**Hand-over after the visit to the canning hall**

The customer stacks trays of drink cans by hand at the end of a line, and the lifting is wearing people out. They want a six-axis palletizing robot arm, floor-mounted, with a tray gripper. We see 400 a year across similar plants. It sells in the middle of the market, so cost matters, but so does uptime.

**The load**
- Card trays 405 x 272 mm, 66 mm high, with 24 cans of 66 mm diameter and 122 mm height: 9 kg.
- Sometimes a can is missing. The tray must still be lifted.
- Trays may stand 25 mm apart at their ends on the pallet.
- A tray must not fall if air or electricity fails.

**The arm**
- Payload 50 kg, gripper included, centred up to 200 mm beyond the tool flange.
- Reach 2,050 mm to the wrist centre.
- One tray every 8 s, two shifts a day. Main axes at least 150°/s, wrist axes at least 225°/s.
- Swivel at least 145° each way.
- Repeatability ±0.5 mm.
- Arm and gripper together at most 750 kg, for the floor.
- Base within 750 x 650 mm, sockets included.

**What it meets**
- Tool flange to ISO 9409-1-100-6-M8, as other grippers will follow.
- Our separate cabinet: 200 V three-phase motor power, 24 V, and 5 V for position sensors.
- Plant air at 5 bar.
- Robot safety to ISO 10218-1.
- Damp air, 0 to 40 °C, sticky splashes, wiped down, no pressure jets.

**Who makes it**
We are a mid-sized robot builder with our own machine shop, sheet-metal shop and assembly hall. Foundries, forges, moulders, gear makers, platers and the usual component dealers are within reach.

## Design

**What the arm has to hold**

1. **Load cases.** The worst static case is the arm stretched out level with 50 kg centred 200 mm beyond the flange. The flange is 175 mm from the wrist centre, so the wrist sees 50 x 9.81 x 0.375 = 184 N m. The shoulder, 1.90 m from the wrist centre, sees 50 x 9.81 x 2.275 = 1,116 N m. The arm's own links add about 1,700 N m there, an estimate to be confirmed by weighing. Gripper and tray use about 22 + 9 = 31 kg of the 50.

2. **Link lengths.** The shoulder stands 150 mm off the swivel axis. The lower arm is 890 mm, the elbow offset 140 mm and the forearm 1,000 mm. Reach is 150 + 890 + √(1,000² + 140²) = 2,050 mm.

**Carrying 2 m of arm without a balancer**

3. **Shoulder and elbow drives.** A spring balancer would relieve the shoulder, but it adds joints to grease and takes room behind the turret. The shoulder needs about 2,800 N m and a 141:1 cycloidal reducer is rated 3,136 N m, so the balancer goes. Its 4.5 kW motor gives 28.6 x 141 = 4,030 N m before losses.

4. **A one-sided lower arm.** A fork would need a second bearing line where the shoulder motor lies. The reducers have their own main bearings, so one arm beside the turret is enough. It runs about 180 mm off the payload's plane, which twists it with 490 x 0.18 = 88 N m, plus about 200 N m from the weight of elbow and forearm. Twelve M16 screws on a 160 mm circle hold it. At 100 kN each and friction of 0.15 they carry 12 x 100 x 0.15 x 0.08 = 14.4 kN m, against a 7 kN m peak.

| Axis | Static need, N m | Rated, N m | Ratio | Speed, °/s | Motor, rpm |
|---|---|---|---|---|---|
| Swivel | none | 1,960 | 123.7 | 180 | 3,710 |
| Shoulder | 2,800 | 3,130 | 141 | 180 | 4,230 |
| Elbow | 980 | 1,220 | 121 | 180 | 3,630 |
| Roll | 200 | 220 | 82.2 | 255 | 3,490 |
| Bend | 200 | 230 | 88.9 | 255 | 3,780 |
| Twist | none, load centred | 140 | 68.9 | 370 | 4,250 |

The needs include estimated link weights. The large and medium motors may turn at 4,500 rpm, the wrist motors at 5,000. Moving roll and bend together adds under 200 rpm to the twist motor.

**Cables through a turning base**

5. **Swivel motor beside the axis.** On the axis it would block the harness, which would then hang outside in the splashes. So the motor stands 170 mm off and drives a hollow reducer through 30 and 106 teeth of module 2.5. A fixed tube of 62 mm bore carries the harness through. Below it the harness lies in a loop on a greased pan, so that 1.1 m of it, from clip to clip, shares the turn: 165° / 1.1 m = 150° a metre.

**A slim wrist with three driven axes**

6. **Wrist motors at the elbow.** Three 3.7 kg motors at the wrist would load the elbow with 11.1 x 9.81 x 1.01 = 110 N m, and each is 164 mm long. They sit just above the elbow axis instead. A tube drives bend, a shaft inside it drives twist, and mitre pairs turn the corners. The price is more gears, and axes coupled through their shafts, which the controller must compensate.

7. **Wrist meshes set on the bench.** The first mitre gears run on stubs with their own bearings in a steel sleeve. The long shafts slide into the stubs on splines, so heat does not disturb the meshes and the wrist comes off at four screws. Those screws give 4 x 14 kN x 0.15 x 0.059 m = 500 N m of friction, less than the 600 N m roll peak, so a dowel and a diamond pin share the load. Nine M8 screws on a 74 mm circle hold the bend reducer's carrier: 9 x 14 x 0.15 x 0.037 = 0.70 kN m against 600 N m.

**Lifting cans and card together**

8. **Vacuum and jaws.** Vacuum alone lifts the cans and may leave the card behind. Jaws alone need friction of 88 / 300 = 0.29 at rest and twice that at 1 g. Together, each can has its own suction cell: over a 36 mm hole, 0.06 MPa gives 61 N for a 3.6 N can. A 0.8 mm restrictor in each cell limits a missing can to about 5 of the ejector's 200 l/min. Two cylinders of 32 mm bore press the tray's ends with (804 − 201) mm² x 0.25 MPa = 151 N each.

9. **Failure keeps the grip.** The gripping valves grip without current. Check valves hold jaw pressure and, with every can in place, vacuum without air. A missing can lets 5 l/min into the 1.75 l vacuum box, so most of the 0.6 bar is gone in 1.75 x 0.6 / 5 = 0.21 min, or 13 s. The jaws then hold alone, so their pressure must rise above 2.5 bar, to a value set by tests on damp card; too much may crush the tray, and the cylinders' guide rods, 178 mm above the middle of the jaws' rubber, must be checked for the added tilt. Letting the cans go needs a separate blow-off valve. Every motor has a spring-applied brake.

**Stopping 180° a second**

10. **Renewable stop pins.** Swivel and shoulder end on 40 mm pins of soft S235. At the shoulder's peak a pin takes 7,000 / 0.20 = 35 kN about 45 mm from its socket, or 1.6 kN m. Its outer fibres yield, but its full plastic moment is 225 x 39.9³ / 6 = 2.4 kN m. After a full-speed hit the pin is bent and replaced. The elbow has urethane buffers, which may bottom at full speed. It needs stops that bring the loaded forearm to rest from 180°/s before casting meets casting; their energy and size have to be worked out, and they may cost some elbow travel.

**Materials and making at 400 a year**

- **Base, turret, lower arm:** ductile iron, sand cast on cores, then milled. Patterns suit this volume, and iron low down gives stiffness. They need draft and machined pads.
- **Elbow housing, forearm, wrist body, bend housing:** A356, sand cast and bored, to keep weight off the shoulder. The forearm tube, 110 over 89 mm at its root, sees about 650 N m / 74,000 mm³ = 9 MPa at rest; the 72 mm wrist neck about 11 MPa. The castings are used as cast, so screw heads have washers and less preload.
- **Hoods and cable covers:** A356, 5 mm walls, rims milled for gaskets.
- **Spur gears:** 16MnCr5, turned, hobbed, hardened and flank-ground. The grinding goes to a gear maker.
- **Shafts and stubs:** 42CrMo4, turned. Sleeves and spacers: C45.
- **Lids, cable plates, jaws, gripper frame:** laser-cut sheet, bent where needed.
- **Gear case and vacuum box:** 6061, milled from plate.
- **Bought:** motors, reducers, mitre gears, bearings, seals, connectors, valves, ejector and cylinders.

**Harness and hoses**

Power, encoder and tool lines with one air hose run from the base sockets through the swivel, the lower arm's hollow hubs and a trough above the elbow. Clips fix both ends of each moving span. Hose and tool cable then hang in loops to the gripper.

**Order of assembly**

1. Fit the swivel reducer with its wheel into the turret, then bolt on the base with its cable tube.
2. Add swivel motor and pinion, shoulder reducer and motor, then the lower arm.
3. Build and bolt on the elbow.
4. Fit long shafts and roll reducer to the forearm. Build the wrist separately, shim it, and push it onto the splines.
5. Slide the forearm into the elbow and add the wrist motors.
6. Pull in the harness with each axis at mid-range, then close lids and covers.
7. Fit the gripper.

For service, each joint has a grease nipple and outlet, and reamed holes for zeroing; the bend joint has one hole and a slot. The harness is changed whole.

**Check against the brief**

The model below still has the old elbow stops, jaw pressure, shoulder overrun and harness spans; all four must be put right before arm and gripper are released.

- Payload 50 kg at 200 mm: not yet shown. At rest the rated torques cover it, but on estimated link weights; roll has the least margin, about 200 of 220 N m. The links must be weighed, and a drive enlarged if it comes out short. Fast moves to be tested.
- Reach: met, 2,050 mm.
- Speeds: 180°/s and at least 255°/s are within the motors' top rpm, but not shown under load. Even at 150°/s the stretched arm asks 2,800 x 2.62 = 7.3 kW of the 4.5 kW shoulder motor and 980 x 2.62 = 2.6 kW of the 2.5 kW elbow motor, so their short-time torque curves have to be checked, and a larger motor fitted where one falls short.
- Swivel: met, ±165° for ±145°.
- One tray in 8 s, two shifts: to be tested. For uptime, the life of reducers and gears at this pace has to be worked out.
- Repeatability: to be tested.
- Mass: met, 640 + about 22 = 662 kg of 750.
- Base: met, 665 x 570 mm with sockets, within 750 x 650.
- Tray gap: met, about 22 mm of 25.
- Missing can: met by leakage; to be tested on worn foam.
- Power or air failure: provided for with all cans in place; with one missing, not met until the jaws hold the tray alone. Holding time to be tested.
- Tool flange: met, six M8 on a 100 mm circle, 63 mm pilot.
- 200 V, 24 V and 5 V: met, for motors, for brakes and valves, and for encoders.
- 5 bar air: jaws met at 2.5 bar, their higher pressure still to be set; ejector to be tested.
- Splashes, temperature: to be tested.
- ISO 10218-1: not met until the elbow has its new stops and the shoulder stops clear of its cable cover; the rest to be tested.
- Price: not costed, nor is flank grinding.

**Trade-offs and open points**

- If all the turn became twist, the harness would see 107.5° / 0.543 m = 198° a metre at the shoulder and 125° / 0.523 m = 239° at the elbow, above the 180° usual for robot cable. Bending takes part of it, but how much is not known. So the spans must grow to 0.60 and 0.70 m, or a cable rated for 240° a metre be found. The harness then needs a life test and is a wearing part.
- A few degrees past the shoulder stops the arm meets the cable plate and cover. A pin bent by 45° lets it run on by about 9°, into them and toward the harness behind. I don't accept this: plate and cover must be cut back, or the stops set further in, until the arm comes to rest clear of them.
- The cable covers seal on foam squeezed from 6 to 3.8 mm, with few screws; this needs a splash test.

design.py (build123d, millimetres) builds the pieces and their assembly, and ends with product, the parts list, where each made piece names the folder of its shop programs. Part 1 of 5:

FILE: design.py
"""Six-axis palletizing arm, 50 kg payload and 2,050 mm reach, with a vacuum gripper for trays of cans."""

import math
from functools import cache
from typing import NamedTuple

from build123d import *


X, Y, Z = Vector(1, 0, 0), Vector(0, 1, 0), Vector(0, 0, 1)


# ---------------------------------------------------------------- kinds of size

class Wheels(list):
    """An outline drawn anticlockwise round circles (u, v, radius), like a belt; a negative radius is a hollow."""

    def circles(self, inset):
        return [(Vector(u, v), r - inset) for u, v, r in self]

    def face(self, inset=0):
        circles, normals, edges = self.circles(inset), [], []
        pairs = list(zip(circles, circles[1:] + circles[:1]))
        for (a, ra), (b, rb) in pairs:
            normals.append((b - a).normalized().rotate(Axis.Z, -math.degrees(math.acos((ra - rb) / (b - a).length))))
        for k, ((a, ra), (b, rb)) in enumerate(pairs):
            before, after = normals[k - 1], normals[k]
            if ra:
                edges.append(Edge.make_tangent_arc(a + before * ra, Z.cross(before), a + after * ra))
            edges.append(Edge.make_line(a + after * ra, b + after * rb))
        return Face(Wire(edges))


class Corners(Wheels):
    """An outline drawn anticlockwise through corners (u, v, radius)."""

    def circles(self, inset):
        points, out = [Vector(u, v) for u, v, _ in self], []
        for k, (_, _, r) in enumerate(self):
            a, b = (points[k] - points[k - 1]).normalized(), (points[(k + 1) % len(self)] - points[k]).normalized()
            if r:
                r = max(r - inset, min(r, 3) / 2) if a.cross(b).Z > 0 else -r - inset
            out.append((points[k] + Z.cross(a + b) * ((r + inset) / (1 + a.dot(b))), r))
        return out


def oblong(u0, v0, u1, v1, r=0):
    return Corners([(u0, v0, r), (u1, v0, r), (u1, v1, r), (u0, v1, r)])


def slot(u, v, length, width):
    return Wheels([(u - (length - width) / 2, v, width / 2), (u + (length - width) / 2, v, width / 2)])


def side(y):
    """The plane at y as seen from the front: u is x, v is z."""
    return Plane.XZ.offset(-y)


def ring(plane, pcd, angles, height=0, first=0):
    """Points on a pitch circle: at the angles listed, or so many evenly spaced."""
    angles = [first + 360 * k / angles for k in range(angles)] if isinstance(angles, int) else angles
    return [plane.from_local_coords(Vector(pcd / 2, 0, height).rotate(Axis.Z, a)) for a in angles]


def radial(plane, d, angle):
    """A place on the rim of a round, looking out."""
    spot = ring(plane, d, [angle])[0]
    return Plane(spot, z_dir=spot - plane.origin)


PITCH = {3: 0.5, 4: 0.7, 5: 0.8, 6: 1, 8: 1.25, 10: 1.5, 12: 1.75, 16: 2}
CLEARANCE = {3: 3.4, 4: 4.5, 5: 5.5, 6: 6.6, 8: 9, 10: 11, 12: 13.5, 16: 17.5, 20: 22}
CAP_HEAD = {3: (5.5, 2.5), 4: (7, 3), 5: (8.5, 4), 6: (10, 5), 8: (13, 6), 10: (16, 8), 12: (18, 10), 16: (24, 14)}  # ISO 4762: head, key
BUTTON_HEAD = {4: (7.6, 2.2, 2.5), 5: (9.5, 2.75, 3), 6: (10.5, 3.3, 4), 8: (14, 4.4, 5)}  # ISO 7380: head, height, key
WASHERS = {5: (10, 5.3, 1), 6: (12, 6.4, 1.6), 8: (16, 8.4, 1.6)}  # ISO 7089
JIG_POINT = 118  # of the drills that are used in jigs


class Bolts(NamedTuple):
    """A set of screws: points on the tapped face, the way toward their heads, and what lies under the heads."""
    at: list
    way: Vector
    m: int
    grip: float
    length: float
    through: float = 0  # the tap drill goes on to this depth
    spot: tuple = ()  # spot face or counterbore: diameter, height
    button: bool = False
    point: float = 140  # of the tap drill

    @property
    def thread(self):
        needed = math.ceil(self.length - self.grip + 2 * PITCH[self.m])
        return max(needed, math.floor(self.through - 2 * PITCH[self.m])) if self.through <= needed + 12 else needed

    @property
    def drilled(self):
        return max(math.ceil(self.thread + 2 * PITCH[self.m]), self.through)

    def planes(self, height=0):
        return [Plane(Vector(p) + self.way * height, z_dir=self.way) for p in self.at]

    def seen_from(self, plane):
        return self._replace(at=[plane.to_local_coords(Vector(p)) for p in self.at], way=plane.to_local_coords(plane.origin + self.way))


class Bore(NamedTuple):
    """A stepped bore under a plane: (diameter, depth) of each step, and the lead-in at its mouth."""
    plane: Plane
    steps: list
    lead: float = 0.8


class Pins(NamedTuple):
    """Reamed holes under planes."""
    planes: list
    d: float
    depth: float
    in_jig: bool = False


class Round(NamedTuple):
    """A turned piece from z = 0 up: (diameter, where it ends) outside and inside."""
    outside: list
    inside: list = ()
    edge: float = 0.5
    neck: tuple = ()  # the groove in which a hob runs out or a set screw bears: diameter, from, to
    relief: tuple = ()  # the groove in a blind bore in which a slotting tool runs out

    @property
    def length(self):
        return self.outside[-1][1]

    def contour(self, inner=False):
        """(diameter, z) along the outside or the bore, with a chamfer on each edge that stands proud."""
        steps, sign, points, start = (self.inside or [(0, self.length)]) if inner else self.outside, -1 if inner else 1, [], 0
        for k, (d, end) in enumerate(steps):
            a, b = (min(self.edge, max(sign * (d - steps[n][0]) / 4, 0)) if 0 <= n < len(steps) else self.edge for n in (k - 1, k + 1))
            plain = inner and d < 11.5  # a drilled hole
            points += [(d - 2 * sign * a, start), (d, start + a)] if a and not plain else [(d, start)]
            points += [(d, end - b), (d - 2 * sign * b, end)] if b and not plain else [(d, end)]
            start = end
        return points


class Motor(NamedTuple):
    name: str
    square: float
    flange: float
    pilot: float
    pcd: float
    m: int
    shaft: float
    shaft_length: float
    end_m: int
    lengths: tuple  # to the end of stator, brake and encoder
    encoder: float
    grams: int
    hand: int  # the side that its round sockets face; 0: flat sockets that face the flange
    socket: int = 0  # thread of its round power socket


class Reducer(NamedTuple):
    """z = 0 is the face that the case is bolted down on; the pilot lies behind it."""
    name: str
    ratio: int
    flange: tuple  # diameter, thickness
    pilot: tuple  # diameter, depth
    front: float
    carrier: tuple  # diameter, height of its face
    bore: float
    seal: float  # bore of the O-ring in the carrier's face, between the grease and the screw holes; round them where they go through into the grease
    grams: tuple  # case, carrier, input


# ---------------------------------------------------------------- axes and pose

SHOULDER_OFFSET, SHOULDER_HEIGHT = 150, 580
LOWER_ARM, ELBOW_OFFSET, FOREARM, WRIST = 890, 140, 1000, 175
LEAN, DIP = 19.5, 10.5  # lower arm back from upright, forearm down from level

ARM = Pos(-SHOULDER_OFFSET, 0, SHOULDER_HEIGHT) * Rot(0, LEAN, 0)
ELBOW = ARM * Pos(0, 0, LOWER_ARM) * Rot(0, -LEAN - DIP, 0)
FORE = ELBOW * Pos(-FOREARM, 0, ELBOW_OFFSET)
HAND = FORE * Rot(0, DIP, 0)

DRAFT, PAD_DRAFT = 1.2, 8
FIT, PRESS, SEAT, GAP = 0.03, 0.02, 0.01, 0.3  # play of a pilot, interference of a pressed shaft and of a bearing's one tight ring, room behind a pilot
SHIM, GASKET = 0.5, 1  # shims are chosen from 0.3 to 0.7 to set each mitre pair's backlash
SPOT_FACE, EDGE_BREAK = 1.6, 0.4  # how far a screw head's seat is cut into a cast skin; the chamfer on the cut edges of castings and plates
SEAT_CUTTER = 40  # the disc that cuts such a seat from the side, at the foot of a hood's wall
DIAMOND_LAND, DIAMOND_PLAY = 1.8, 0.01  # a diamond pin bears on two lands, ground to g6
CORD, GROOVE = 2, (2.7, 1.6)  # O-rings and their grooves
KEYS = {12: (4, 4, 2.5), 17: (5, 5, 3), 19: (6, 6, 3.5), 24: (8, 7, 4), 25: (8, 5, 3.1), 35: (10, 8, 5)}  # DIN 6885 (25: its low form) by shaft: width, height, depth in the shaft
COVER_WALL, PLATE, LID, BATTERY_SHEET = 5, 4, 5, 3  # cast covers, aluminium plate, steel plates that are tapped M5, the battery lid

# ---------------------------------------------------------------- motors, reducers, gears

LARGE = Motor("AC servo motor 200 V 4.5 kW 28.6 N m, 4500 rpm at most, 24 V brake, 17-bit absolute encoder, shaft seal", 176, 18, 114.3, 200, 12, 35, 70, 10, (135, 180, 210), 100, 23000, 1, 40)
MEDIUM = Motor("AC servo motor 200 V 2.5 kW 12 N m, 4500 rpm at most, 24 V brake, 17-bit absolute encoder, shaft seal", 130, 12, 110, 145, 8, 24, 50, 8, (140, 180, 210), 84, 12000, -1, 23)
SMALL = Motor("AC servo motor 200 V 1 kW 3.2 N m, 5000 rpm at most, 24 V brake, 17-bit absolute encoder, shaft seal", 80, 8, 70, 90, 5, 19, 35, 5, (105, 138, 164), 70, 3700, 0)
MOTOR_PILOT, SOCKET_OUT, SOCKET_MOUTH, FLAT_SOCKET = 3, 20, {40: 62, 23: 68, 12: 68}, (5, 9, -122)  # flat sockets: above the square, to each side, mouth

R1 = Reducer("hollow cycloidal reducer 35:1, 1960 N m, with main bearings", 35, (347, 35), (300, 22), 58, (260, 70), 76, 170, (16500, 33000, 2900))
R2 = Reducer("cycloidal reducer 141:1, 3136 N m, with main bearings", 141, (328, 30), (284, 52), 54, (245, 65), 57, 110, (16500, 26500, 1300))
R3 = Reducer("cycloidal reducer 121:1, 1225 N m, with main bearings", 121, (221, 22), (186, 33), 38, (160, 47), 42, 80, (5200, 8700, 600))
R4 = Reducer("hollow cycloidal reducer 37:1, 265 N m, with main bearings", 37, (182, 18), (140, 12), 61, (148, 70), 40, 110, (3300, 4700, 500))
R5 = Reducer("cycloidal reducer 41:1, 245 N m, with main bearings and input shaft", 41, (133, 14), (113, 26), 24, (90, -34), 40, 85, (1600, 2200, 250))
R6 = Reducer("cycloidal reducer 31:1, 140 N m, with main bearings and input shaft", 31, (122, 10), (96, 3), 35, (80, 40), 24, 30, (1100, 1500, 100))
JOURNALS, INPUT_COLLAR = {R1: (124, -34, 20), R4: (66, -22, 24), R5: (46, 0, 14), R6: (30, 6, 20)}, 12  # of the inputs: diameter, from, to

SWIVEL_MODULE, SWIVEL_TEETH = 2.5, (30, 106)
WRIST_MODULE, WRIST_TEETH, SIDE_TEETH = 1.5, (36, 80), 28
BACKLASH = 0.1  # by which the teeth of splines and mitre gears are thinned
GROUND_BACKLASH = 0.025  # the same for the spur gears, in modules: their flanks are ground after hardening
BEND_MITRE = dict(module=2, teeth=24, width=8, hub=38, collar=32, back=60)  # back: from the apex to the collar's end
TWIST_MITRE = dict(module=1.5, teeth=20, width=6, hub=20, collar=14.5, back=30)
BEND_SPLINE, TWIST_SPLINE = (1, 28), (0.5, 26)  # module, teeth
SHAFT, GEAR_JOURNAL, TUBE, PIN, PIN_LENGTH = 12, 17, 25, 3, 20
PIN_AT, MITRE_FACE, SHAFT_TIP, TUBE_TIP = 23.5, 12, 13, 30  # from the apex
BEARINGS = {"6801": (12, 21, 5), "6901": (12, 24, 6), "6001": (12, 28, 8), "6201": (12, 32, 10), "6802": (15, 24, 5), "6005": (25, 47, 12), "6205": (25, 52, 15), "6807": (35, 47, 7)}
LIP_SEALS = {"Swivel": (70, 90, 10), "Shoulder": (55, 72, 8), "Elbow": (40, 55, 8), "Bend": (35, 47, 7), "Shoulder hub": (180, 200, 15), "Elbow hub": (150, 170, 15)}


def tip(module, teeth):
    return module * (teeth + 2)


# ---------------------------------------------------------------- end stops

# Axes 1 and 2 end on pins of soft steel. A pin holds the drive's peak torque; struck at full speed it bends by up to 45 degrees, takes 2.2 kJ, and is renewed.
# It slides into its socket. Those of axis 2 are screwed on from behind; that of axis 1 hangs on a set screw in its groove. The thread in its tip takes a puller
STOP_SOCKET, STOP_PLAY, STOP_FLOOR = (40, 60), 0.1, 14
STOP_PIN = Round([(STOP_SOCKET[0] - STOP_PLAY, 118)], edge=1.5, neck=(32, 8, 17))
STOP_SET_SCREW = (8, 25)
STOP_SLEEVE = (46, 40, 28)  # urethane, on the pin's tip

# ---------------------------------------------------------------- base

BASE_TOP, BASE_DECK, BASE_WALL, FOOT_HEIGHT, BASE_REAR = 206, 168, 14, 40, 345
FOOT = Corners([(*tuple(Vector(u, v).rotate(Axis.Z, a))[:2], r) for a in (0, 90, 180, 270) for u, v, r in [(235, 0, 250), (285, 160, 30), (285, 230, 30), (230, 285, 30), (160, 285, 30)]])
TOWER, TOWER_ROOM = (430, 376), (382, 342)  # diameters at foot and top
BASE_BOX, BASE_BOX_TOP = oblong(100, -128, BASE_REAR + 40, 128, 20), 182
BASE_WINDOW = oblong(-95, 36, 95, 152, 12)
STOP_PAD = oblong(150, -64, 268, 64, 16)
CONNECTOR_PLATE, CONNECTOR_AT = oblong(-114, 16, 114, 170, 10), Plane.YZ.offset(BASE_REAR + GASKET)
SOCKETS = [Plane((BASE_REAR + GASKET + LID, y, 94), x_dir=Y, z_dir=X) for y in (-55, 10)]  # power, signals
SOCKET_CUTOUTS, SOCKET_HOLES = [oblong(-17.5, -n / 2, 17.5, n / 2, 2) for n in (108, 82)], [(32, 130), (32, 103)]  # heavy-duty housings, sizes 24 B and 16 B
SOCKET_CONTACTS = [[(4, 14.6, (10, 14.6, 3, 4)), (2.5, -29.2, (7, 7.3, 4, 4))], [(1.6, 0, (5, 5.5, 6, 12))]]  # fields of pins: diameter, middle, grid
AIR_INLET = Plane((BASE_REAR + GASKET + LID, 66, 94), z_dir=X)
SOCKET_DEPTH, BULKHEAD_DEPTH, BULKHEAD_HOLE, LOCK_NUT = 14, 14, 12.4, 4
BULKHEAD_ELBOW = (22, 16)  # reach, height
BULKHEAD_MOUTH = Plane((BULKHEAD_ELBOW[0], 0, BULKHEAD_ELBOW[1]), z_dir=X)
EARTH_AT, EARTH_SPOT = Plane((236, -84, BASE_DECK), z_dir=-Z), (26, 2)
EARTH_WASHER, EARTH_LUG = (10, 5.3, 0.6), 1  # DIN 6798 A, M5: its teeth bite through the paint
STOP_RADIUS, STOP_BLOCK, STOP_POCKET = 225, (48, 64, 44), 14  # the block stands so deep in the base
LIFTING_SQUARE = 476
# The harness lies in a loop round the axis on a greased pan before it rises through the cable tube, so that 1.1 m of it share the swivel's turn
PAN, PAN_RECESS = (418, 4), (420, 8)  # diameter and thickness; diameter and depth
PAN_AT = Plane((0, 0, PAN_RECESS[1]), x_dir=X, z_dir=-Z)
CABLE_TUBE_AT = Plane.XY.offset(174)
CABLE_TUBE = Round([(72 + 2 * PRESS, 21), (95, 26), (70, 182)], [(62, 182)], 1.5)

# ---------------------------------------------------------------- turret

TURRET_FOOT, DECK, TUNNEL_MOUTH = 270, 442, -250
R1_AT = Plane((0, 0, TURRET_FOOT), x_dir=X, z_dir=-Z)
R2_AT = Plane((-SHOULDER_OFFSET, -48, SHOULDER_HEIGHT), x_dir=X, z_dir=-Y)
MOTOR1_AT = Plane((150, 80, DECK), x_dir=-Y, z_dir=-Z)
MOTOR2_AT = Plane((-SHOULDER_OFFSET, 45, SHOULDER_HEIGHT), x_dir=-Z, z_dir=-Y)
DISC = [(0, TURRET_FOOT), (372, TURRET_FOOT), (372, 304), (300, 351), (0, 355)]
CHEEK = Wheels([(-SHOULDER_OFFSET, SHOULDER_HEIGHT, 180), (-335, 345, -105), (-220, 240, 10), (70, 240, 10), (150, 500, -120)])
CHEEK_SIDES = (44, 41)
TUNNEL = Corners([(-58, 331, 14), (102, 331, 14), (102, 441, 10), (-22, 441, 20), (-58, 405, 14)])  # it leaves the forward stop pin room to bend
TUNNEL_WAY = Corners([(-40, 355, 4), (80, 355, 10), (80, 421, 10), (-14, 421, 14), (-40, 395, 10)])
TUNNEL_END = 128
DECK_PLAN = Corners([(55, -121, 16), (286, -121, 26), (290, 0, 0), (284, 202, 40), (57, 202, 26), (52, 0, 0)])
DECK_ROOT = Corners([(55, -70, 16), (205, -70, 50), (216, 0, 0), (211, 142, 58), (57, 142, 26), (52, 0, 0)])
DECK_PAD, DECK_PAD_HEIGHT = oblong(174, 407, 206, 422, 3), 2.5
DECK_SKIRT, TURRET_WALL, CHAMBER = 392, 15, (357, 419)
DECK_OPENING = oblong(84, -58, 215, -16, 12)
DECK_POCKET, DECK_POCKET_FLOOR = oblong(158, -62, 206, 12, 10), 303
PINION_WELL = (90, 301)  # diameter, floor
CHEEK_ROOM, CHEEK_ROOM_Y = Corners([(-66, 356, 4), (16, 356, 4), (16, 505, 6), (-8, 505, 6), (-66, 416, 20)]), (-8, 24)
CLIP_POST, CLIP_POST_TOP = oblong(-56, 15.5, -14, 42, 3), 377  # beside the cable tube's mouth
STOP_LUG, STOP_LUG_HALF = Corners([(-266, 250, 0), (-170, 250, 0), (-170, 350, 0), (-240, 350, 20), (-266, 332, 20)]), 38
SHOULDER_STOP_RADIUS, SHOULDER_STOPS, SHOULDER_DOG = 200, (33, 279), 128.5
EARS_AT, STOP_EAR, ZERO_EAR, ZERO_EAR_ANGLE = R2_AT.offset(-3), (33, 22, 30), (13, 10, 12), 166  # ears on the cheek: radius, half angle at the root, back
TURRET_EARTH_AT = Plane((248, -36, DECK))
LIFTING_BOSS, LIFTING_BOSS_AT = 34, Plane((-254, 0, 766))
GROMMET_AT = Plane((10, TUNNEL_END - 2, 390), z_dir=Y)
GROMMET = (36, 15, 12)  # hole, bore, wall that it grips
SWIVEL_WHEEL_AT = Plane.XY.offset(304)
SWIVEL_WHEEL = Round([(tip(SWIVEL_MODULE, SWIVEL_TEETH[1]), 25)], [(84, 12), (226, 25)])
PINION_GAP, SWIVEL_PINION_GRIP = 5, 55  # from the motor's face; under the end screw
SWIVEL_PINION = Round([(55, 107), (tip(SWIVEL_MODULE, SWIVEL_TEETH[0]), 134)], [(LARGE.shaft, 65), (11, 120), (18, 134)], relief=(43.5, 60, 65))

HOOD_RIM, HOOD_PLAN = DECK + GASKET, oblong(56, -63, 282, 184, 24)
HOOD_PROFILE = Corners([(20, 400, 0), (320, 400, 0), (320, 619, 0), (262, 619, 14), (224, 679, 30), (134, 679, 30), (114, 663, 14), (20, 663, 0)])
HOOD_BOX, HOOD_BOX_TOP = Corners([(120, -98, 14), (280, -98, 14), (280, 0, 14), (61, 0, 14), (61, -52, 14)]), 594
HOOD_FLANGE, HOOD_FLANGE_HEIGHT = oblong(70, -120, 266, 201, 12), 8
HOOD_PLUG_AT = Plane(Pos(123, HOOD_PLAN[0][1], HOOD_RIM) * Rot(-DRAFT, 0, 0) * Pos(0, 0, 175) * Rot(90, 0, 0))
BATTERY_FACE, WINDOW_DEPTH = -101, 14
BATTERY_PAD, BATTERY_FLAT = oblong(126, BATTERY_FACE - 5, 262, BATTERY_FACE + 16, 4), oblong(100, HOOD_RIM + HOOD_FLANGE_HEIGHT + 2, 290, 620)
BATTERY_LID, BATTERY_WINDOW = oblong(130, 458, 258, 584, 5), oblong(151, 472, 237, 570, 6)
BOARD_SIZE, BOARD_HOLES, STANDOFF = (76, 88, 1.6), (66, 78), 8
CELL_ROWS, HOLDER_PEGS = (23, 3), (23.2, 6, 2.6)  # Keystone 2460 holders for AA cells: x, y, diameter of their holes
BOARD_AT = Plane((194, BATTERY_FACE - GASKET + STANDOFF, 521), x_dir=-X, z_dir=Y)

CABLE_PLATE = 8  # shoulder plate and elbow plate, stiff enough to back their gaskets; they are bedded on liquid gasket
PLATE_FACE = TUNNEL_MOUTH - CABLE_PLATE
# Each cover stands on its spacers by bosses that are milled with its rim, and so squeezes its closed-cell foam by a third, with about 200 N
COVER_GASKET, GASKET_GAP, POST, POST_BOSS = 6, 3.8, 60, 14  # the foam's square section, and its room under the rim; a spacer's length; a boss's diameter
COVER_RIM, COVER_DEPTH = PLATE_FACE - GASKET_GAP, 65
SHOULDER_COVER = Corners([(-104, 304, 12), (100, 304, 12), (100, 486, 12), (-92, 678, 12), (-199, 678, 12), (-249, 624, 12), (-249, 524, 12), (-104, 379, 12)])
SHOULDER_FACET = ((-243, 538), (-135, 430), 65)  # a crease on the face, and the slope beyond it
SHOULDER_POSTS = [(51, 448), (-84, 408), (4, 322), (80, 322)]

# ---------------------------------------------------------------- lower arm: origin on axis 2, z toward axis 3

ARM_OUTLINE = Wheels([(0, 0, 160), (560, 400, -510), (300, 610, -283), (0, LOWER_ARM, 118), (1524, 400, 1700)])
ARM_PARTING, ARM_INNER, ARM_OUTER, ARM_WALL, ARM_EDGE = -180, -130, -235, 16, 16
ARM_SWELL = Corners([(-280, -250, 0), (ARM_INNER, -250, 0), (ARM_INNER, 1100, 0), (ARM_OUTER, 1100, 0), (ARM_OUTER, 625, 300), (-280, 322, 300)])
SCOOP = [(-230, 152, 0), (-15, 162, 60), (190, 325, 0), (230, -250, 0), (-230, -250, 0)]
SCOOP_SECTIONS = [(ARM_OUTER, -80), (-250, -30), (-281, 0)]  # y, shift toward the shoulder
ARM_PADS = [(-31, 216, -288), (-38, 470, -268), (-60, 652, -246)]  # x, z, face
ARM_PAD, ARM_PAD_HOLES = (84, 26), 56
GATE_PAD, GATE_PAD_HALF, GATE_FACE = oblong(-17, -163, 17, -150), 24, Plane((0, ARM_PARTING, -161), z_dir=-Z)
FRONT_PAD, REAR_PAD = oblong(-171, 112, -148, 182, 6), Corners([(108, 126, 6), (132, 136, 6), (104, 204, 6), (80, 194, 6)])
RIM_RIB, RIM_RIB_FACE = Wheels([(-144, 53, 4), (-122, 45, 4)]), ARM_OUTER - 4
RIM_BOSS, RIM_BOSSES_AT = 24, [Plane(p, z_dir=-Y) for p in ((-137, ARM_OUTER - 2, -68), (-121, -200, -109))]
DOG_AT = Plane(ring(side(-78), 2 * SHOULDER_STOP_RADIUS, [SHOULDER_DOG])[0], z_dir=Y)  # the cast lug that meets the stop pins
DOG = [(0, 0), (48, 0), (52, -2), (55, -30), (74, -50), (76, -66), (0, -66)]
ARM_BOSS = TUNNEL_MOUTH + 4
ARM_HUBS = [Plane((0, ARM_BOSS, z), x_dir=X, z_dir=-Y) for z in (0, LOWER_ARM)]
HUB_OPENINGS, HUB_RIM, HUB_BOSSES = (192, 160), 11, (292, 204)
HUB_SEALS = [LIP_SEALS["Shoulder hub"], LIP_SEALS["Elbow hub"]]
LINER_NOSE, LINER_LENGTH = CABLE_PLATE + 1, 29  # a liner covers the plate's edge for the harness, and the hub's seal runs on it
LINERS = [Round([(d - 22, LINER_NOSE), (d, LINER_LENGTH)], [(d - 30, LINER_LENGTH)], 1.5) for d, _, _ in HUB_SEALS]
LINERS_AT = [Plane((x, TUNNEL_MOUTH - LINER_NOSE, z), x_dir=X, z_dir=Y) for x, z in ((-SHOULDER_OFFSET, SHOULDER_HEIGHT), (0, 0))]
ARM_SEATS = [Plane((0, -105, 0), x_dir=X, z_dir=Y), Plane((0, -126, LOWER_ARM), x_dir=X, z_dir=Y)]
ARM_WINDOWS = [Plane((x, ARM_INNER + 3, z), x_dir=-X, z_dir=Y) for x, z in ((-50, 270), (-70, 630))]
ARM_EARTH_AT = Plane((-50, ARM_SWELL[0][0] + ARM_WALL - EARTH_SPOT[1], 270), z_dir=Y)  # opposite the lower window
ARM_WINDOW, ARM_LID = oblong(-32, -48, 32, 48, 14), oblong(-48, -64, 48, 64, 12)

# ---------------------------------------------------------------- elbow: origin on axis 3, the forearm along -x


def along_forearm(x, y=0, z=ELBOW_OFFSET):
    return Plane((x, y, z), x_dir=Z, z_dir=-X)


ELBOW_FRONT, ELBOW_REAR, ELBOW_TOP, ELBOW_FAR = -198, -85, 288, 152
R3_AT, MOTOR3_AT, R4_AT = side(-85), Plane((0, 8, 0), x_dir=-X, z_dir=-Y), along_forearm(-180)
WRIST_MOTOR_ANGLES = (-29, 29, 100)  # roll, bend, twist
WRIST_MOTORS_AT = [along_forearm(*p) for p in ring(along_forearm(ELBOW_REAR), WRIST_MODULE * sum(WRIST_TEETH), WRIST_MOTOR_ANGLES)]
DRUM, DRUM_FRONT = Wheels([(0, 0, 118), (-160, 64, 32)]), 82
MOTOR3_PAD, DRUM_POCKET, DRUM_POCKET_DEPTH = oblong(-66, -88, 66, 88, 12), Corners([(-158, 30, 8), (-100, -38, 8), (-100, 30, 8)]), 56
GEARBOX_SIDE = oblong(ELBOW_FRONT, 0, ELBOW_REAR + 8, 330)
GEARBOX_END = Corners([(TUNNEL_MOUTH, 119, 0), (-100, 115, 10), (-92, 42, 70), (0, 39, 0), (ELBOW_FAR, 62, 24), (ELBOW_FAR, ELBOW_TOP, 0), (TUNNEL_MOUTH, ELBOW_TOP, 0)])
REAR_FACE = Corners([(-280, 95, 0), (-104, 95, 12), (-104, 130, 12), (28, 130, 12), (28, 20, 0), (180, 20, 0), (180, 305, 0), (-280, 305, 0)])
GEAR_ROOM, GEAR_ROOM_X = Corners([(-84, 60, 66), (136, 74, 26), (136, 248, 16), (-84, 248, 16)]), (-161, -107)
TROUGH, TROUGH_FLOOR = oblong(-178, -234, -100, 138, 10), 257
BRIDGE_ROOM, BRIDGE_FLOOR = oblong(-178, -234, -100, -108, 10), 133
BRIDGE_MOUTH, BRIDGE_LAP = oblong(-182, 136, -100, 240, 6), 3  # the elbow plate laps over it
CABLE_WINDOW, CABLE_WINDOW_DEPTH = oblong(-68, TROUGH_FLOOR + 1, 118, ELBOW_TOP - 8, 10.5), 17
JUNCTION_LID, JUNCTION_AT = oblong(-192, -248, ELBOW_REAR - 0.5, 150, 6), Plane.XY.offset(ELBOW_TOP + GASKET)
ELBOW_EARTH_AT = Plane((ELBOW_REAR, 112, 196), z_dir=X)
TOOL_OUTLETS = [Plane((x, y, ELBOW_TOP + GASKET + LID), x_dir=(-1, 3, 0), z_dir=Z) for x, y in ((-118, -180), (-148, -190))]  # air, signals
WRIST_HOOD = Corners([(-98, 134, 22), (30, 134, 14), (30, 73, 14), (139, 73, 22), (139, ELBOW_TOP, 26), (-98, ELBOW_TOP, 26)])
WRIST_HOOD_AT, WRIST_HOOD_LENGTH, WRIST_HOOD_EAR = Plane.YZ.offset(ELBOW_REAR + GASKET), 211, (18, 8)
WRIST_HOOD_EARS = [(-106, 165), (-106, 255), (146, 105), (146, 255)]
EAR_PLANS = [slot(y - math.copysign(7, y), z, WRIST_HOOD_EAR[0] + 10, WRIST_HOOD_EAR[0]) for y, z in WRIST_HOOD_EARS]
RATING_PAD, RATING_PAD_LENGTH = Corners([(-101, 226, 3), (-80, 226, 0), (-80, 264, 0), (-101, 264, 3)]), 196
ELBOW_COVER = Corners([(-92, -100, 12), (6, -124, 30), (76, -90, 30), (120, -30, 30), (116, 14, 30), (-6, 146, 30), (-42, 260, 12), (-184, 260, 10)])
ELBOW_FACETS = [((-83, -96), (65, -11), 38), ((-62, 206), (-157, 214), 24)]
ELBOW_POSTS = [(-104, 111), (-91, 90), (-62, 136), (-49, 115), (54, 49)]
BRIDGE_GROMMET_AT, BRIDGE_GROMMET = Plane((-135, TUNNEL_MOUTH, 200), z_dir=Y), (50, 42, CABLE_PLATE)
ELBOW_GROMMET_AT, ELBOW_GROMMET = Plane((-140, ELBOW_FAR, 270), z_dir=Y), (22, 11, 14)
WHEEL_TIP, PINION_TIP, FACE_WIDTH = tip(WRIST_MODULE, WRIST_TEETH[1]), tip(WRIST_MODULE, WRIST_TEETH[0]), 12
WHEELS_AT = [along_forearm(x) for x in (-146, -127, -106)]  # the rear faces of the roll, bend and twist wheels
ROLL_WHEEL = Round([(WHEEL_TIP, FACE_WIDTH)], [(46, FACE_WIDTH)])
BEND_WHEEL = Round([(WHEEL_TIP, FACE_WIDTH), (44, 14), (38, 31)], [(32 + FIT, 10), (TUBE - PRESS, 31)])
TWIST_WHEEL = Round([(18, 2), (30, 5), (WHEEL_TIP, 5 + FACE_WIDTH), (30, 19), (18, 21)], [(SHAFT - SEAT, 21)], 0.3)
PINION_GRIP = 4
WRIST_PINIONS = [Round([(32, n - FACE_WIDTH - 1), (PINION_TIP, n)], [(SMALL.shaft, 30), (5.5, 30 + PINION_GRIP), (11, n)][:3 if n > 34 else 2], relief=(26, 26, 30))
                 for n in (68.5, 49.5, 34)]

# ---------------------------------------------------------------- forearm and wrist body: origin at the wrist centre, x toward the elbow

FORE_TIP, FORE_BLOCK, FORE_FLANGE, FORE_ROOT = 150, 205, 700, 754
BLOCK_HALF, BLOCK_EDGE = 52, 9
# A round dowel and a diamond pin carry the roll torque; the pin is relieved toward the dowel
WRIST_DOWEL, WRIST_DOWEL_OFFSET = (8, 20), Vector(0, 42, 24)
WRIST_DOWELS_AT = [Plane(X * FORE_TIP + WRIST_DOWEL_OFFSET * s, x_dir=WRIST_DOWEL_OFFSET, z_dir=X) for s in (-1, 1)]
FORE_TUBE = [(98, 214), (105, 280), (106, 400), (107, 520), (110, 618)]  # diameter, x
FORE_COLLARS, FORE_RING = (101, 121), 156
FORE_ROOM = [(0, 140), (54, 140), (54, 205), (76, 235), (84, 300), (90, 670), (44, 715), (44, 760), (0, 760)]
FORE_PAD_FACE, FORE_PADS = 59, [(362, 70, 42), (571, 38, 36)]  # x, length, height
FORE_BOSS, FORE_BOSS_AT = 16, Plane((FORE_PADS[0][0], -46, -37), z_dir=-Y)
NECK, WRIST_FLANGE, HEAD, HEAD_HALF = 72, 134, 100, 42
NECK_BOSS, NECK_SLOT = (88, 44, 22, 39), (34, 8, 3)  # x, length, height, face; length, width, depth
R5_AT = Plane((0, 72, 0), x_dir=X, z_dir=Y)
# Nine M8 screws carry 700 N m of the bend torque by friction, and two dowels keep the carrier from slipping in an emergency stop; all stay clear of the neck's bore
BEND_PCD, BEND_SCREWS, BEND_DOWEL = 74, [a + b for a in (78, 180, 282) for b in (-24, 0, 24)], (8, 28)
BEND_DOWELS_AT = [Plane(p, z_dir=Y) for p in ring(R5_AT, BEND_PCD, (129, 231), R5.carrier[1])]

# The wrist's two input gears sit on stubs that have their own bearings in the neck sleeve, so their meshes are set on the bench.
# The long shafts slide into the stubs on splines, and are free to grow
STUB_BEARINGS, INNER_BEARINGS = (BEND_MITRE["back"] + SHIM, 96.5), (TUBE_TIP, TUBE_TIP + 5, 111)
NECK_BORES, NECK_FLANGE = (54, 52), (76, 6)
NECK_SLEEVE = Round([(NECK_BORES[0] - FIT, 90), (NECK_FLANGE[0] - FIT, 90 + NECK_FLANGE[1])], [(47, 12), (42, 36), (47, 48), (48, 90 + NECK_FLANGE[1])])
NECK_SPACER, MITRE_SHIM = Round([(32, 24)], [(25.2, 24)]), (32, 25.1, SHIM)
BEND_STUB = Round([(TUBE + SEAT, 78.5), (31, 80.5), (38, 134)], [(21, 10), (18, 11), (15, 80), (21, 81), (24, 86), (26.2, 134)], 0.3, relief=(30.8, 110, 114))
TWIST_STUB = Round([(SHAFT + SEAT, 27), (14, 98), (15 + SEAT, 103), (17.5, 105), (20, 129)], [(0, 106), (12.1, 129)], 0.3, relief=(14.6, 108, 112))
TUBE_START, TUBE_BEARING, TUBE_END = 145, 735, 861.5
SHAFT_START, SHAFT_SHOULDER, SHAFT_END = 126, 863, 903.8
BEND_TUBE = Round([(tip(*BEND_SPLINE), TUBE_BEARING - TUBE_START), (TUBE + SEAT, TUBE_END - TUBE_START)], [(16, TUBE_END - TUBE_START)], neck=(25.4, 20, 35))
TWIST_SHAFT = Round([(tip(*TWIST_SPLINE), SHAFT_SHOULDER - SHAFT_START), (SHAFT + SEAT, SHAFT_END - SHAFT_START)], edge=0.3, neck=(11.7, 17, 27))
TUBE_SPACER = Round([(32, 92)], [(25.2, 92)])
TUBE_KEYS, TUBE_KEY, SHAFT_KEYS, SHAFT_KEY = (50.5, 851.5), 18, (21.5, 883.5), 14  # x of their middles, and their length

# ---------------------------------------------------------------- bend housing: origin at the wrist centre, the flange toward -z

SIDE_PITCH = WRIST_MODULE * SIDE_TEETH
R6_AT = Plane((0, 0, -116), x_dir=X, z_dir=-Z)
ROOF = Corners([(-50, -116, 0), (50, -116, 0), (52, -84, 10), (0, -48, 30), (-52, -84, 10)])
BEND_CHEEK, BEND_CHEEK_INNER = Wheels([(0, 0, 68), (-34, -130, 4), (34, -130, 4)]), 45
BEND_DISC = [(0, -116), (132, -116), (132, -102), (96, -94), (0, -90)]
CASE_BACK, CASE_FLOOR, CASE_FACE, CASE_EDGE = -52, -71, -87, 2
CASE_RELIEF, RELIEF_DEPTH = oblong(-70, -150, 70, -114), 12
# Gear case, gear cover and the bearing sleeves' shims are bedded on liquid gasket
GEAR_CASE = Wheels([(0, 0, 67), (0, -80, 54.5)])
GEAR_COVER, GEAR_POCKET_INSET = Wheels([(0, 0, 57), (0, -80, 52)]), 11
SLEEVES_AT = [Plane((0, -TWIST_MITRE["back"], z), x_dir=X, z_dir=-Y) for z in (0, -2 * SIDE_PITCH)]
IDLER_AT = Plane((0, CASE_FLOOR, -SIDE_PITCH), x_dir=X, z_dir=-Y)
SLEEVE = Round([(36 - FIT, 12 + SHIM), (54, 17), (35 - SEAT, 39)], [(24, 6), (20, 33), (24, 39)])
SIDE_WIDTH = 10  # of the side gears and their square-ended keys
CROSS_SHAFT = Round([(SHAFT + SEAT, 56), (15.5, 57), (21, 59), (GEAR_JOURNAL + SEAT, 68.8)], edge=0.3)
SIDE_GEAR = Round([(tip(WRIST_MODULE, SIDE_TEETH), SIDE_WIDTH)], [(GEAR_JOURNAL, SIDE_WIDTH)], 0.3)
IDLER = Round([(tip(WRIST_MODULE, SIDE_TEETH), SIDE_WIDTH)], [(25, 2), (28 - SEAT, SIDE_WIDTH)], 0.3)
IDLER_PIN = Round([(SHAFT + 0.03, 14), (16, 3 + 14), (SHAFT - SEAT, 24.8)], edge=0.3)
SUPPORT_BEARING, SUPPORT_SEAL = 10, 8  # from the gear case's back to their shoulders
RETAINER, RETAINER_NIP = (66, 43, 2), 0.1  # it clamps the support bearing's outer ring, which stands so far proud of the recess
RETAINER_AT = side(CASE_BACK - SUPPORT_BEARING - BEARINGS["6807"][2])
END_WASHER, STUB_WASHER, GEAR_WASHER = (15, 5.3, 1.2), (15, 5.3, 2), (20, 5.3, 1.2)  # ISO 7093, DIN 7349 and a mudguard washer, M5
CAP_AT = R5_AT.offset(R5.flange[1])
WRIST_CAP = Round([(133, 24)], [(R5.pilot[0], 10 + GAP), (96, 12), (0, 24)], 1)
FLANGE_AT = Plane((0, 0, 22 - WRIST), x_dir=X, z_dir=-Z)
TOOL_FLANGE = Round([(125, 22)], [(80, 3), (0, 16), (63, 22)], 0.8)  # ISO 9409-1-100-6-M8
TOOL_AT, TOOL_PCD, DOWEL, DOWEL_DEPTH = FLANGE_AT.offset(22), 100, (8, 24), 9

# ---------------------------------------------------------------- gripper, in the bend housing's frame

FRAME_PILOT = 20  # with the dowel it gives the gripper one position on the flange
ADAPTER_AT, ADAPTER = TOOL_AT.offset(-5), Round([(63 - FIT, 5), (125, 13), (FRAME_PILOT - FIT, 20)], [(12, 20)])
FRAME_TOP, FRAME_HALF, FRAME_SHEET, FRAME_BEND = -WRIST - 8, 130, 8, 14
FRAME_EYE, FRAME_EYES_AT = 14, [Plane((0, s * (FRAME_HALF + FRAME_SHEET), -207), z_dir=Y * s) for s in (-1, 1)]  # at the foot of the bend
FRAME_EDGE = [(48, -358, 6), (69, -388, 6), (208, -388, 6), (200, -298, 40), (174, -258, 40), (116, -228, 30), (78, -206, 0)]  # the legs flare below the bend
FRAME_WINDOW = Corners([(62, -337, 12), (172, -337, 8), (162, -287, 14), (108, -264, 20), (54, -276, 10)])
BOX, BOX_TOP, BOX_BOTTOM = oblong(-204, -FRAME_HALF, 204, FRAME_HALF, 6), -356, -396
BOX_SCREW_LINE, BOX_SLOT = -374, (144, 6, 2)  # the slot along its sides: length, width, depth
BOX_ROOM, BOX_ROOF = oblong(-184, -108, 184, 108, 14), 18
BOX_CORD, BOX_GROOVE, BOX_LAND = 3, (4, 2.4), 4  # its O-ring; width and depth of the groove; from the room to the cord
SUCTION_PLATE, SUCTION_THICKNESS = oblong(-205, -138, 205, 138, 8), 8
SUCTION_HOLE, RESTRICTOR = (6, 4), 0.8  # an open cell leaks 5 l/min, so the others keep their vacuum
FOAM, FOAM_HOLE, FOAM_RELIEF, FOAM_SQUEEZE = 12, 36, 12, 3.5
CAN, CAN_HEIGHT, CAN_PITCH, CAN_GRID = 66, 122, 66.4, (6, 4)
FOAM_FACE = BOX_BOTTOM - SUCTION_THICKNESS - FOAM
CAN_FOOT = FOAM_FACE + FOAM_SQUEEZE - CAN_HEIGHT
CAN_SPOTS = [(CAN_PITCH * (i - (CAN_GRID[0] - 1) / 2), CAN_PITCH * (k - (CAN_GRID[1] - 1) / 2)) for i in range(CAN_GRID[0]) for k in range(CAN_GRID[1])]
SUCTION_CELLS = [Plane((x, y, BOX_BOTTOM - SUCTION_THICKNESS), z_dir=-Z) for x, y in CAN_SPOTS]
TRAY = (405, 272, 66, 3)
CYLINDER, END_PLATE, PLATE_GAP = (62.5, 112, 48), 12, 10  # compact guided cylinder, bore 32
STROKE, CLOSING, JAW_FACE = 10, 3, 224  # the jaw meets the tray with so much of the stroke left, and opens by the rest beside the next tray
FACING, FACING_PLAN = 2, oblong(-118, -533, 118, -487, 3)  # rubber on the jaws
CYLINDER_AT = Plane((JAW_FACE - END_PLATE - PLATE_GAP - CLOSING - CYLINDER[0], 0, BOX_TOP))
JAW, JAW_HALF, JAW_SHEET = [(JAW_FACE, -304), (JAW_FACE, -380), (TRAY[0] / 2 + FACING, -484), (TRAY[0] / 2 + FACING, -534)], 120, 5  # its inner face
SIDES = [Rot(0, 0, 0), Rot(0, 0, 180)]
VALVES_AT, VALVES = Plane((0, 72, BOX_TOP)), (84, 91, 52)
VALVE_STATIONS, VALVE_PITCH = 4, 15  # vacuum, blow-off, right jaw, left jaw
SWITCH_PORT, SWITCH_RING = 4, 8  # from the vacuum room to the switch in the valve block
EJECTOR_AT, EJECTOR, VACUUM_PORT = Plane((0, -78, BOX_TOP)), (44, 76, 52), 16
EXHAUST_AT, EXHAUST, NOZZLE, EJECTOR_RING = Plane((EJECTOR[0] / 2, 0, 22), z_dir=X), 12, 2, 22
BLOW_OFF_AT, BLOW_OFF = Plane((-EJECTOR[0] / 2, 0, 9), z_dir=-X), 2  # it opens under the non-return valve; its 170 l/min fill the vacuum room in 0.4 s

# ---------------------------------------------------------------- cable clips

CLIP_WIDTH, CLIP_BAND, CLIP_REACH, CLIP_SPACER = 14, 1.5, 8, 20
BASE_BUNDLE, ARM_BUNDLE, TOOL_BUNDLE = 28, 22, 12
BASE_CLIP = Plane((215, -23, BASE_BOX_TOP - BASE_WALL - 18), x_dir=Y, z_dir=-Z)
TURRET_CLIP = Plane((-BASE_BUNDLE / 2 - CLIP_REACH, CLIP_POST[0][1], 368), x_dir=X, z_dir=-Y)
CAP_CLIP = CAP_AT.offset(WRIST_CAP.length)  # on a spacer, so that the hose swings clear over the cap's screw heads and nipple
GRIPPER_CLIP = Plane((66, 76, FRAME_TOP), x_dir=(-1, 2, 0), z_dir=Z)
SHOULDER_CLIP = Plane((-24, PLATE_FACE, 436), x_dir=(1, 0, 1), z_dir=-Y)
ARM_CLIPS = [Plane(w.origin + X * 13 + Y * GASKET, x_dir=-X, z_dir=-Y) for w in ARM_WINDOWS]
ELBOW_CLIP = Plane((-115, PLATE_FACE, 141), x_dir=(5, 0, 3), z_dir=-Y)
TROUGH_CLIP = Plane((-164, -88, TROUGH_FLOOR + 2), x_dir=X, z_dir=Z)
TOOL_CLIPS = [Plane((x, FORE_PAD_FACE, 0), x_dir=Z, z_dir=Y) for x, _, _ in FORE_PADS]
LID_CLIP = Plane((-168, -40, ELBOW_TOP + GASKET + LID), x_dir=(-3, -2, 0), z_dir=Z)
BUFFERS = [Plane((ELBOW_REAR, ARM_PARTING, 152), z_dir=X), Plane((-165, ARM_PARTING, 119), z_dir=-Z)]
BUFFER = (50, 20)  # met 3 degrees past the elbow's limits; 10 MPa at its peak torque

# ---------------------------------------------------------------- bores


def case_seat(plane, unit, *more):
    return Bore(plane, [(unit.pilot[0], unit.pilot[1] + GAP), *more])


def facing(plane, height=0):
    """The same place, looked at from the other side."""
    return Plane(plane.offset(height).origin, x_dir=plane.x_dir, z_dir=-plane.z_dir)


def motor_seat(plane, motor, *more):
    return Bore(facing(plane), [(motor.pilot, MOTOR_PILOT + 1), *more], 0.5)


BASE_BORE = Bore(Plane.XY.offset(BASE_TOP), [(R1.carrier[0], 6), (96, 11), (72, 40)])
PAN_BORE = Bore(PAN_AT.offset(PAN_RECESS[1]), [PAN_RECESS], 0)
EARTH_SEAT, ARM_EARTH_SEAT = (Bore(p.offset(EARTH_SPOT[1]), [EARTH_SPOT], 0) for p in (EARTH_AT, ARM_EARTH_AT))
SWIVEL_BORE = case_seat(R1_AT, R1, (282, 66), (90, 76), (74, 88))
SHOULDER_BORE = case_seat(R2_AT, R2, (240, 61))
MOTOR1_BORE, MOTOR2_BORE = motor_seat(MOTOR1_AT, LARGE), motor_seat(MOTOR2_AT, LARGE, (72, 16), (60, 36))
GROMMET_BORE = Bore(GROMMET_AT.offset(2), [(50, 2), (GROMMET[0], 18)], 0)
STOP_BORES = [Bore(p, [STOP_SOCKET], 0) for p in (Plane((-STOP_RADIUS, 0, TURRET_FOOT), z_dir=-Z), *(Plane(p, z_dir=-Y) for p in ring(EARS_AT, 2 * SHOULDER_STOP_RADIUS, SHOULDER_STOPS)))]
STOPS_AT = [bore.plane.offset(-STOP_SOCKET[1]) for bore in STOP_BORES]
ARM_BORES = [Bore(ARM_SEATS[0], [(R2.carrier[0], 8), (100, 10)]), Bore(ARM_SEATS[1], [(R3.carrier[0], 6), (72, 8)])]  # each with a dish that gathers the grease
HUB_BORES = [Bore(hub, [seal[1:]]) for hub, seal in zip(ARM_HUBS, HUB_SEALS)]
ELBOW_BORE, MOTOR3_BORE = case_seat(R3_AT, R3, (170, 68)), motor_seat(MOTOR3_AT, MEDIUM, (55, 16), (46, 28))
ROLL_RECESS, ROLL_BORE = Bore(R4_AT.offset(19), [(186, 19)], 0), case_seat(R4_AT, R4, (127, 22))
TAIL_BORE = Bore(along_forearm(GEAR_ROOM_X[1]), [(32 + FIT, 12), (26, 17)])  # the tail bearing floats in it, 1 mm clear of the shoulder
WRIST_MOTOR_BORES = [motor_seat(at, SMALL, (60, 24)) for at in WRIST_MOTORS_AT]
FORE_BORE = Bore(Plane.YZ.offset(FORE_ROOT), [(R4.carrier[0], 4), (52, 19)])
NECK_BORE = Bore(Plane.YZ.offset(FORE_TIP), list(zip(NECK_BORES, (90, 138))))
NOSE_BORE = Bore(facing(NECK_BORE.plane), [(NECK_FLANGE[0] + 2 * GROOVE[0], GROOVE[1]), (NECK_FLANGE[0], 12)], 0)
HEAD_BORE = Bore(R5_AT.offset(HEAD_HALF - R5_AT.origin.Y), [(R5.carrier[0], 4), (54, 64)], 0.5)
CROSS_BORE = Bore(side(-HEAD_HALF), [(36, 22)], 0.5)
BEND_BORE, TWIST_BORE = Bore(R5_AT, [(R5.pilot[0], 28)], 0.5), case_seat(R6_AT, R6, (36, 28))._replace(lead=0.5)
LOWER_BORE = Bore(SLEEVES_AT[1].offset(22), [(55, 10), (36, 72)], 0.5)
RETAINER_RECESS = Bore(side(CASE_FLOOR), [(RETAINER[0] + 1, RETAINER[2] + RETAINER_NIP)], 0)

CASE_BORES = [Bore(RETAINER_AT.offset(-RETAINER_NIP), [(47 - PRESS, BEARINGS["6807"][2] - RETAINER_NIP), (RETAINER[1], 17)], 0.5), Bore(IDLER_AT, [(SHAFT, 15)], 0.5),
              Bore(SLEEVES_AT[1].offset(-CASE_FLOOR - TWIST_MITRE["back"]), [(35 - SEAT + FIT, 19)], 0.5)]
CASE_SEAL_BORE = Bore(facing(side(CASE_BACK)), [(LIP_SEALS["Bend"][1], SUPPORT_SEAL)], 0.5)

# Each axis is zeroed at a pair of reamed holes: on 1 to 3 one pin passes both, on 4 and 6 a gauge joins them, on 5 it joins the hole and the neck's slot
ZERO_PIN, SWIVEL_ZERO, ELBOW_ZERO = 6, (358, [120]), 250  # the pin; pitch circle and angle; pitch circle
ZEROS = {name: Pins([Plane(spot, z_dir=out)], ZERO_PIN, depth, name in ("4 forearm", "5 case", "6 flange")) for name, (spot, out, depth) in {
    "1 base": (ring(BASE_BORE.plane, *SWIVEL_ZERO)[0], Z, 10), "1 turret": (ring(Plane.XY.offset(TURRET_FOOT), *SWIVEL_ZERO)[0], -Z, 48),
    "2 turret": (ring(EARS_AT, 2 * SHOULDER_STOP_RADIUS, [ZERO_EAR_ANGLE])[0], -Y, 58), "2 arm": (DOG_AT.origin, Y, 10),
    "3 arm": (ring(side(ARM_INNER), ELBOW_ZERO, [218])[0] + Z * LOWER_ARM, Y, 10), "3 elbow": (ring(side(-DRUM_FRONT), ELBOW_ZERO, [173])[0], -Y, 33),
    "4 elbow": ((ELBOW_FRONT, 0, 245), -X, 10), "4 forearm": (((FORE_FLANGE + FORE_ROOT) / 2, 0, FORE_RING / 2), Z, 10),
    "5 case": ((0, CASE_BACK - 8, GEAR_CASE[0][2]), Z, 10),
    "6 housing": ((0, R5_AT.origin.Y, -104), Y, 10), "6 flange": ((-TOOL_FLANGE.outside[0][0] / 2, 0, 11 - WRIST), -X, 10),
}.items()}
BODY_DOWELS, NOSE_DOWELS = Pins(WRIST_DOWELS_AT, WRIST_DOWEL[0], 10), Pins([facing(p) for p in WRIST_DOWELS_AT], WRIST_DOWEL[0], 11)
# The bend reducer's dowels are coiled spring pins, which take up the stray between the bought carrier's holes and the wrist body's
HEAD_DOWELS, CARRIER_DOWELS = Pins(BEND_DOWELS_AT, BEND_DOWEL[0], 16), Pins([Plane(R5_AT.to_local_coords(p.origin), z_dir=-Z) for p in BEND_DOWELS_AT], BEND_DOWEL[0], 13)
FRAME_HOLES = [Pins([Plane((x, 0, FRAME_TOP))], d, FRAME_SHEET + 1) for x, d in ((0, FRAME_PILOT), (TOOL_PCD / 2, DOWEL[0]))]

# ---------------------------------------------------------------- screws, each set in its link's frame


def case_bolts(plane, unit, pcd, angles, m, length, first=0):
    return Bolts(ring(plane, pcd, angles, first=first), plane.z_dir, m, unit.flange[1], length)


def motor_bolts(planes, motor, length):
    return Bolts([p for at in planes for p in ring(at, motor.pcd, 4, first=45)], -planes[0].z_dir, motor.m, motor.flange, length)


def end_bolts(planes, motor, grip, length):
    return Bolts([at.offset(motor.shaft_length).origin for at in planes], planes[0].z_dir, motor.end_m, grip, length)


def on(planes, m, grip, length, height=0, **more):
    return Bolts([p.offset(height).origin for p in planes], planes[0].z_dir, m, grip, length, **more)


def front_bolts(y, spots, m, grip, length, **more):
    return Bolts([(x, y, z) for x, z in spots], -Y, m, grip, length, **more)


def side_seats(b):
    """The middles of the seats that are cut for a hood's screw heads, with x pointing away from its wall."""
    outward = [Y * math.copysign(1, Vector(p).Y) for p in b.at]
    return [Plane(p.origin + out * (SEAT_CUTTER - CAP_HEAD[b.m][0] - 1) / 2, x_dir=out, z_dir=b.way) for p, out in zip(b.planes(b.grip), outward)]


def four(plane, width, height, z=0):
    return [plane.from_local_coords((u * width / 2, v * height / 2, z)) for u in (-1, 1) for v in (-1, 1)]


# Cap screws are of grade 12.9 and go in with thread locker. The screws of lids, plates and hoods go in dry on masked seats, and earth them
# The aluminium links stay as cast, so the heads that bear on them have washers and are tightened to 8 kN (M6) and 14 kN (M8)
FLOOR_BOLTS = Bolts(four(Plane.XY, 500, 380) + four(Plane.XY, 380, 500), Z, 20, FOOT_HEIGHT - 2, 70, spot=(40, 6))
POST_TOP, COVER_GRIP, COVER_SPOT = PLATE_FACE - POST, GASKET_GAP + COVER_DEPTH - POST - SPOT_FACE, (11, SPOT_FACE)
BOLTS = {
    "Swivel carrier screw": Bolts(ring(R1_AT, 200, 12, R1.carrier[1]), -Z, 16, 30, 55, spot=(26, 6)),
    "Stop block screw": Bolts([(STOP_RADIUS, y, BASE_TOP - STOP_POCKET) for y in (-16, 16)], Z, 12, STOP_BLOCK[2] - 13, 50, through=28, spot=(20, 13)),
    "Stop pin screw": on([facing(p) for p in STOPS_AT[1:]], 12, STOP_FLOOR, 35, spot=(20, 13), point=JIG_POINT),
    "Cable pan screw": Bolts(ring(PAN_AT, 404, 4, first=45), -Z, 5, PAN[1], 12, button=True),
    "Connector plate screw": Bolts([(BASE_REAR, y, z) for y in (-104, 0, 104) for z in (26, 93, 160) if y or z != 93], X, 6, GASKET + LID, 16),
    **{f"{name} screw": on([place], 5, EARTH_WASHER[2] + EARTH_LUG, length) for name, place, length in (
        ("Earth", EARTH_AT, 8), ("Turret earth", TURRET_EARTH_AT, 8), ("Arm earth", ARM_EARTH_AT, 8), ("Elbow earth", ELBOW_EARTH_AT, 12))},
    "Socket screw": Bolts([p for s, size in zip(SOCKETS, SOCKET_HOLES) for p in four(s, *size)], X, 4, 5, 10),
    "Swivel case screw": case_bolts(R1_AT, R1, 323, 16, 12, 50, first=5.5),
    "Swivel wheel screw": Bolts(ring(SWIVEL_WHEEL_AT, 104, 6), Z, 8, 12, 25),
    "Swivel motor screw": motor_bolts([MOTOR1_AT], LARGE, 35)._replace(through=31),
    "Swivel pinion screw": end_bolts([MOTOR1_AT], LARGE, SWIVEL_PINION_GRIP, 70),
    "Shoulder case screw": case_bolts(R2_AT, R2, 306, 16, 12, 50, first=11.25),
    "Shoulder motor screw": motor_bolts([MOTOR2_AT], LARGE, 35),
    "Shoulder input screw": end_bolts([MOTOR2_AT], LARGE, 55, 70),
    "Hood screw": Bolts([(x, y, DECK) for x, y in ((134, -112), (156, -112), (254, -112), (90, 193), (246, 193))], Z, 6, GASKET + HOOD_FLANGE_HEIGHT - SPOT_FACE, 20),
    "Battery lid screw": front_bolts(BATTERY_FACE, [(x, z) for x in (141, 247) for z in (466, 520, 574)], 4, GASKET + BATTERY_SHEET, 10, through=17, button=True),
    "Board screw": Bolts(four(BOARD_AT, *BOARD_HOLES), Y, 3, BOARD_SIZE[2], 6),
    "Shoulder plate screw": front_bolts(TUNNEL_MOUTH, [(-36, 346), (18, 346), (72, 346), (8, 428), (72, 428)], 6, CABLE_PLATE, 20),
    "Shoulder cover screw": front_bolts(POST_TOP, SHOULDER_POSTS, 5, COVER_GRIP, 16, spot=COVER_SPOT, button=True),
    "Shoulder carrier screw": Bolts(ring(ARM_SEATS[0], 160, 12, -8), -Y, 16, 29, 55, spot=(26, 6)),
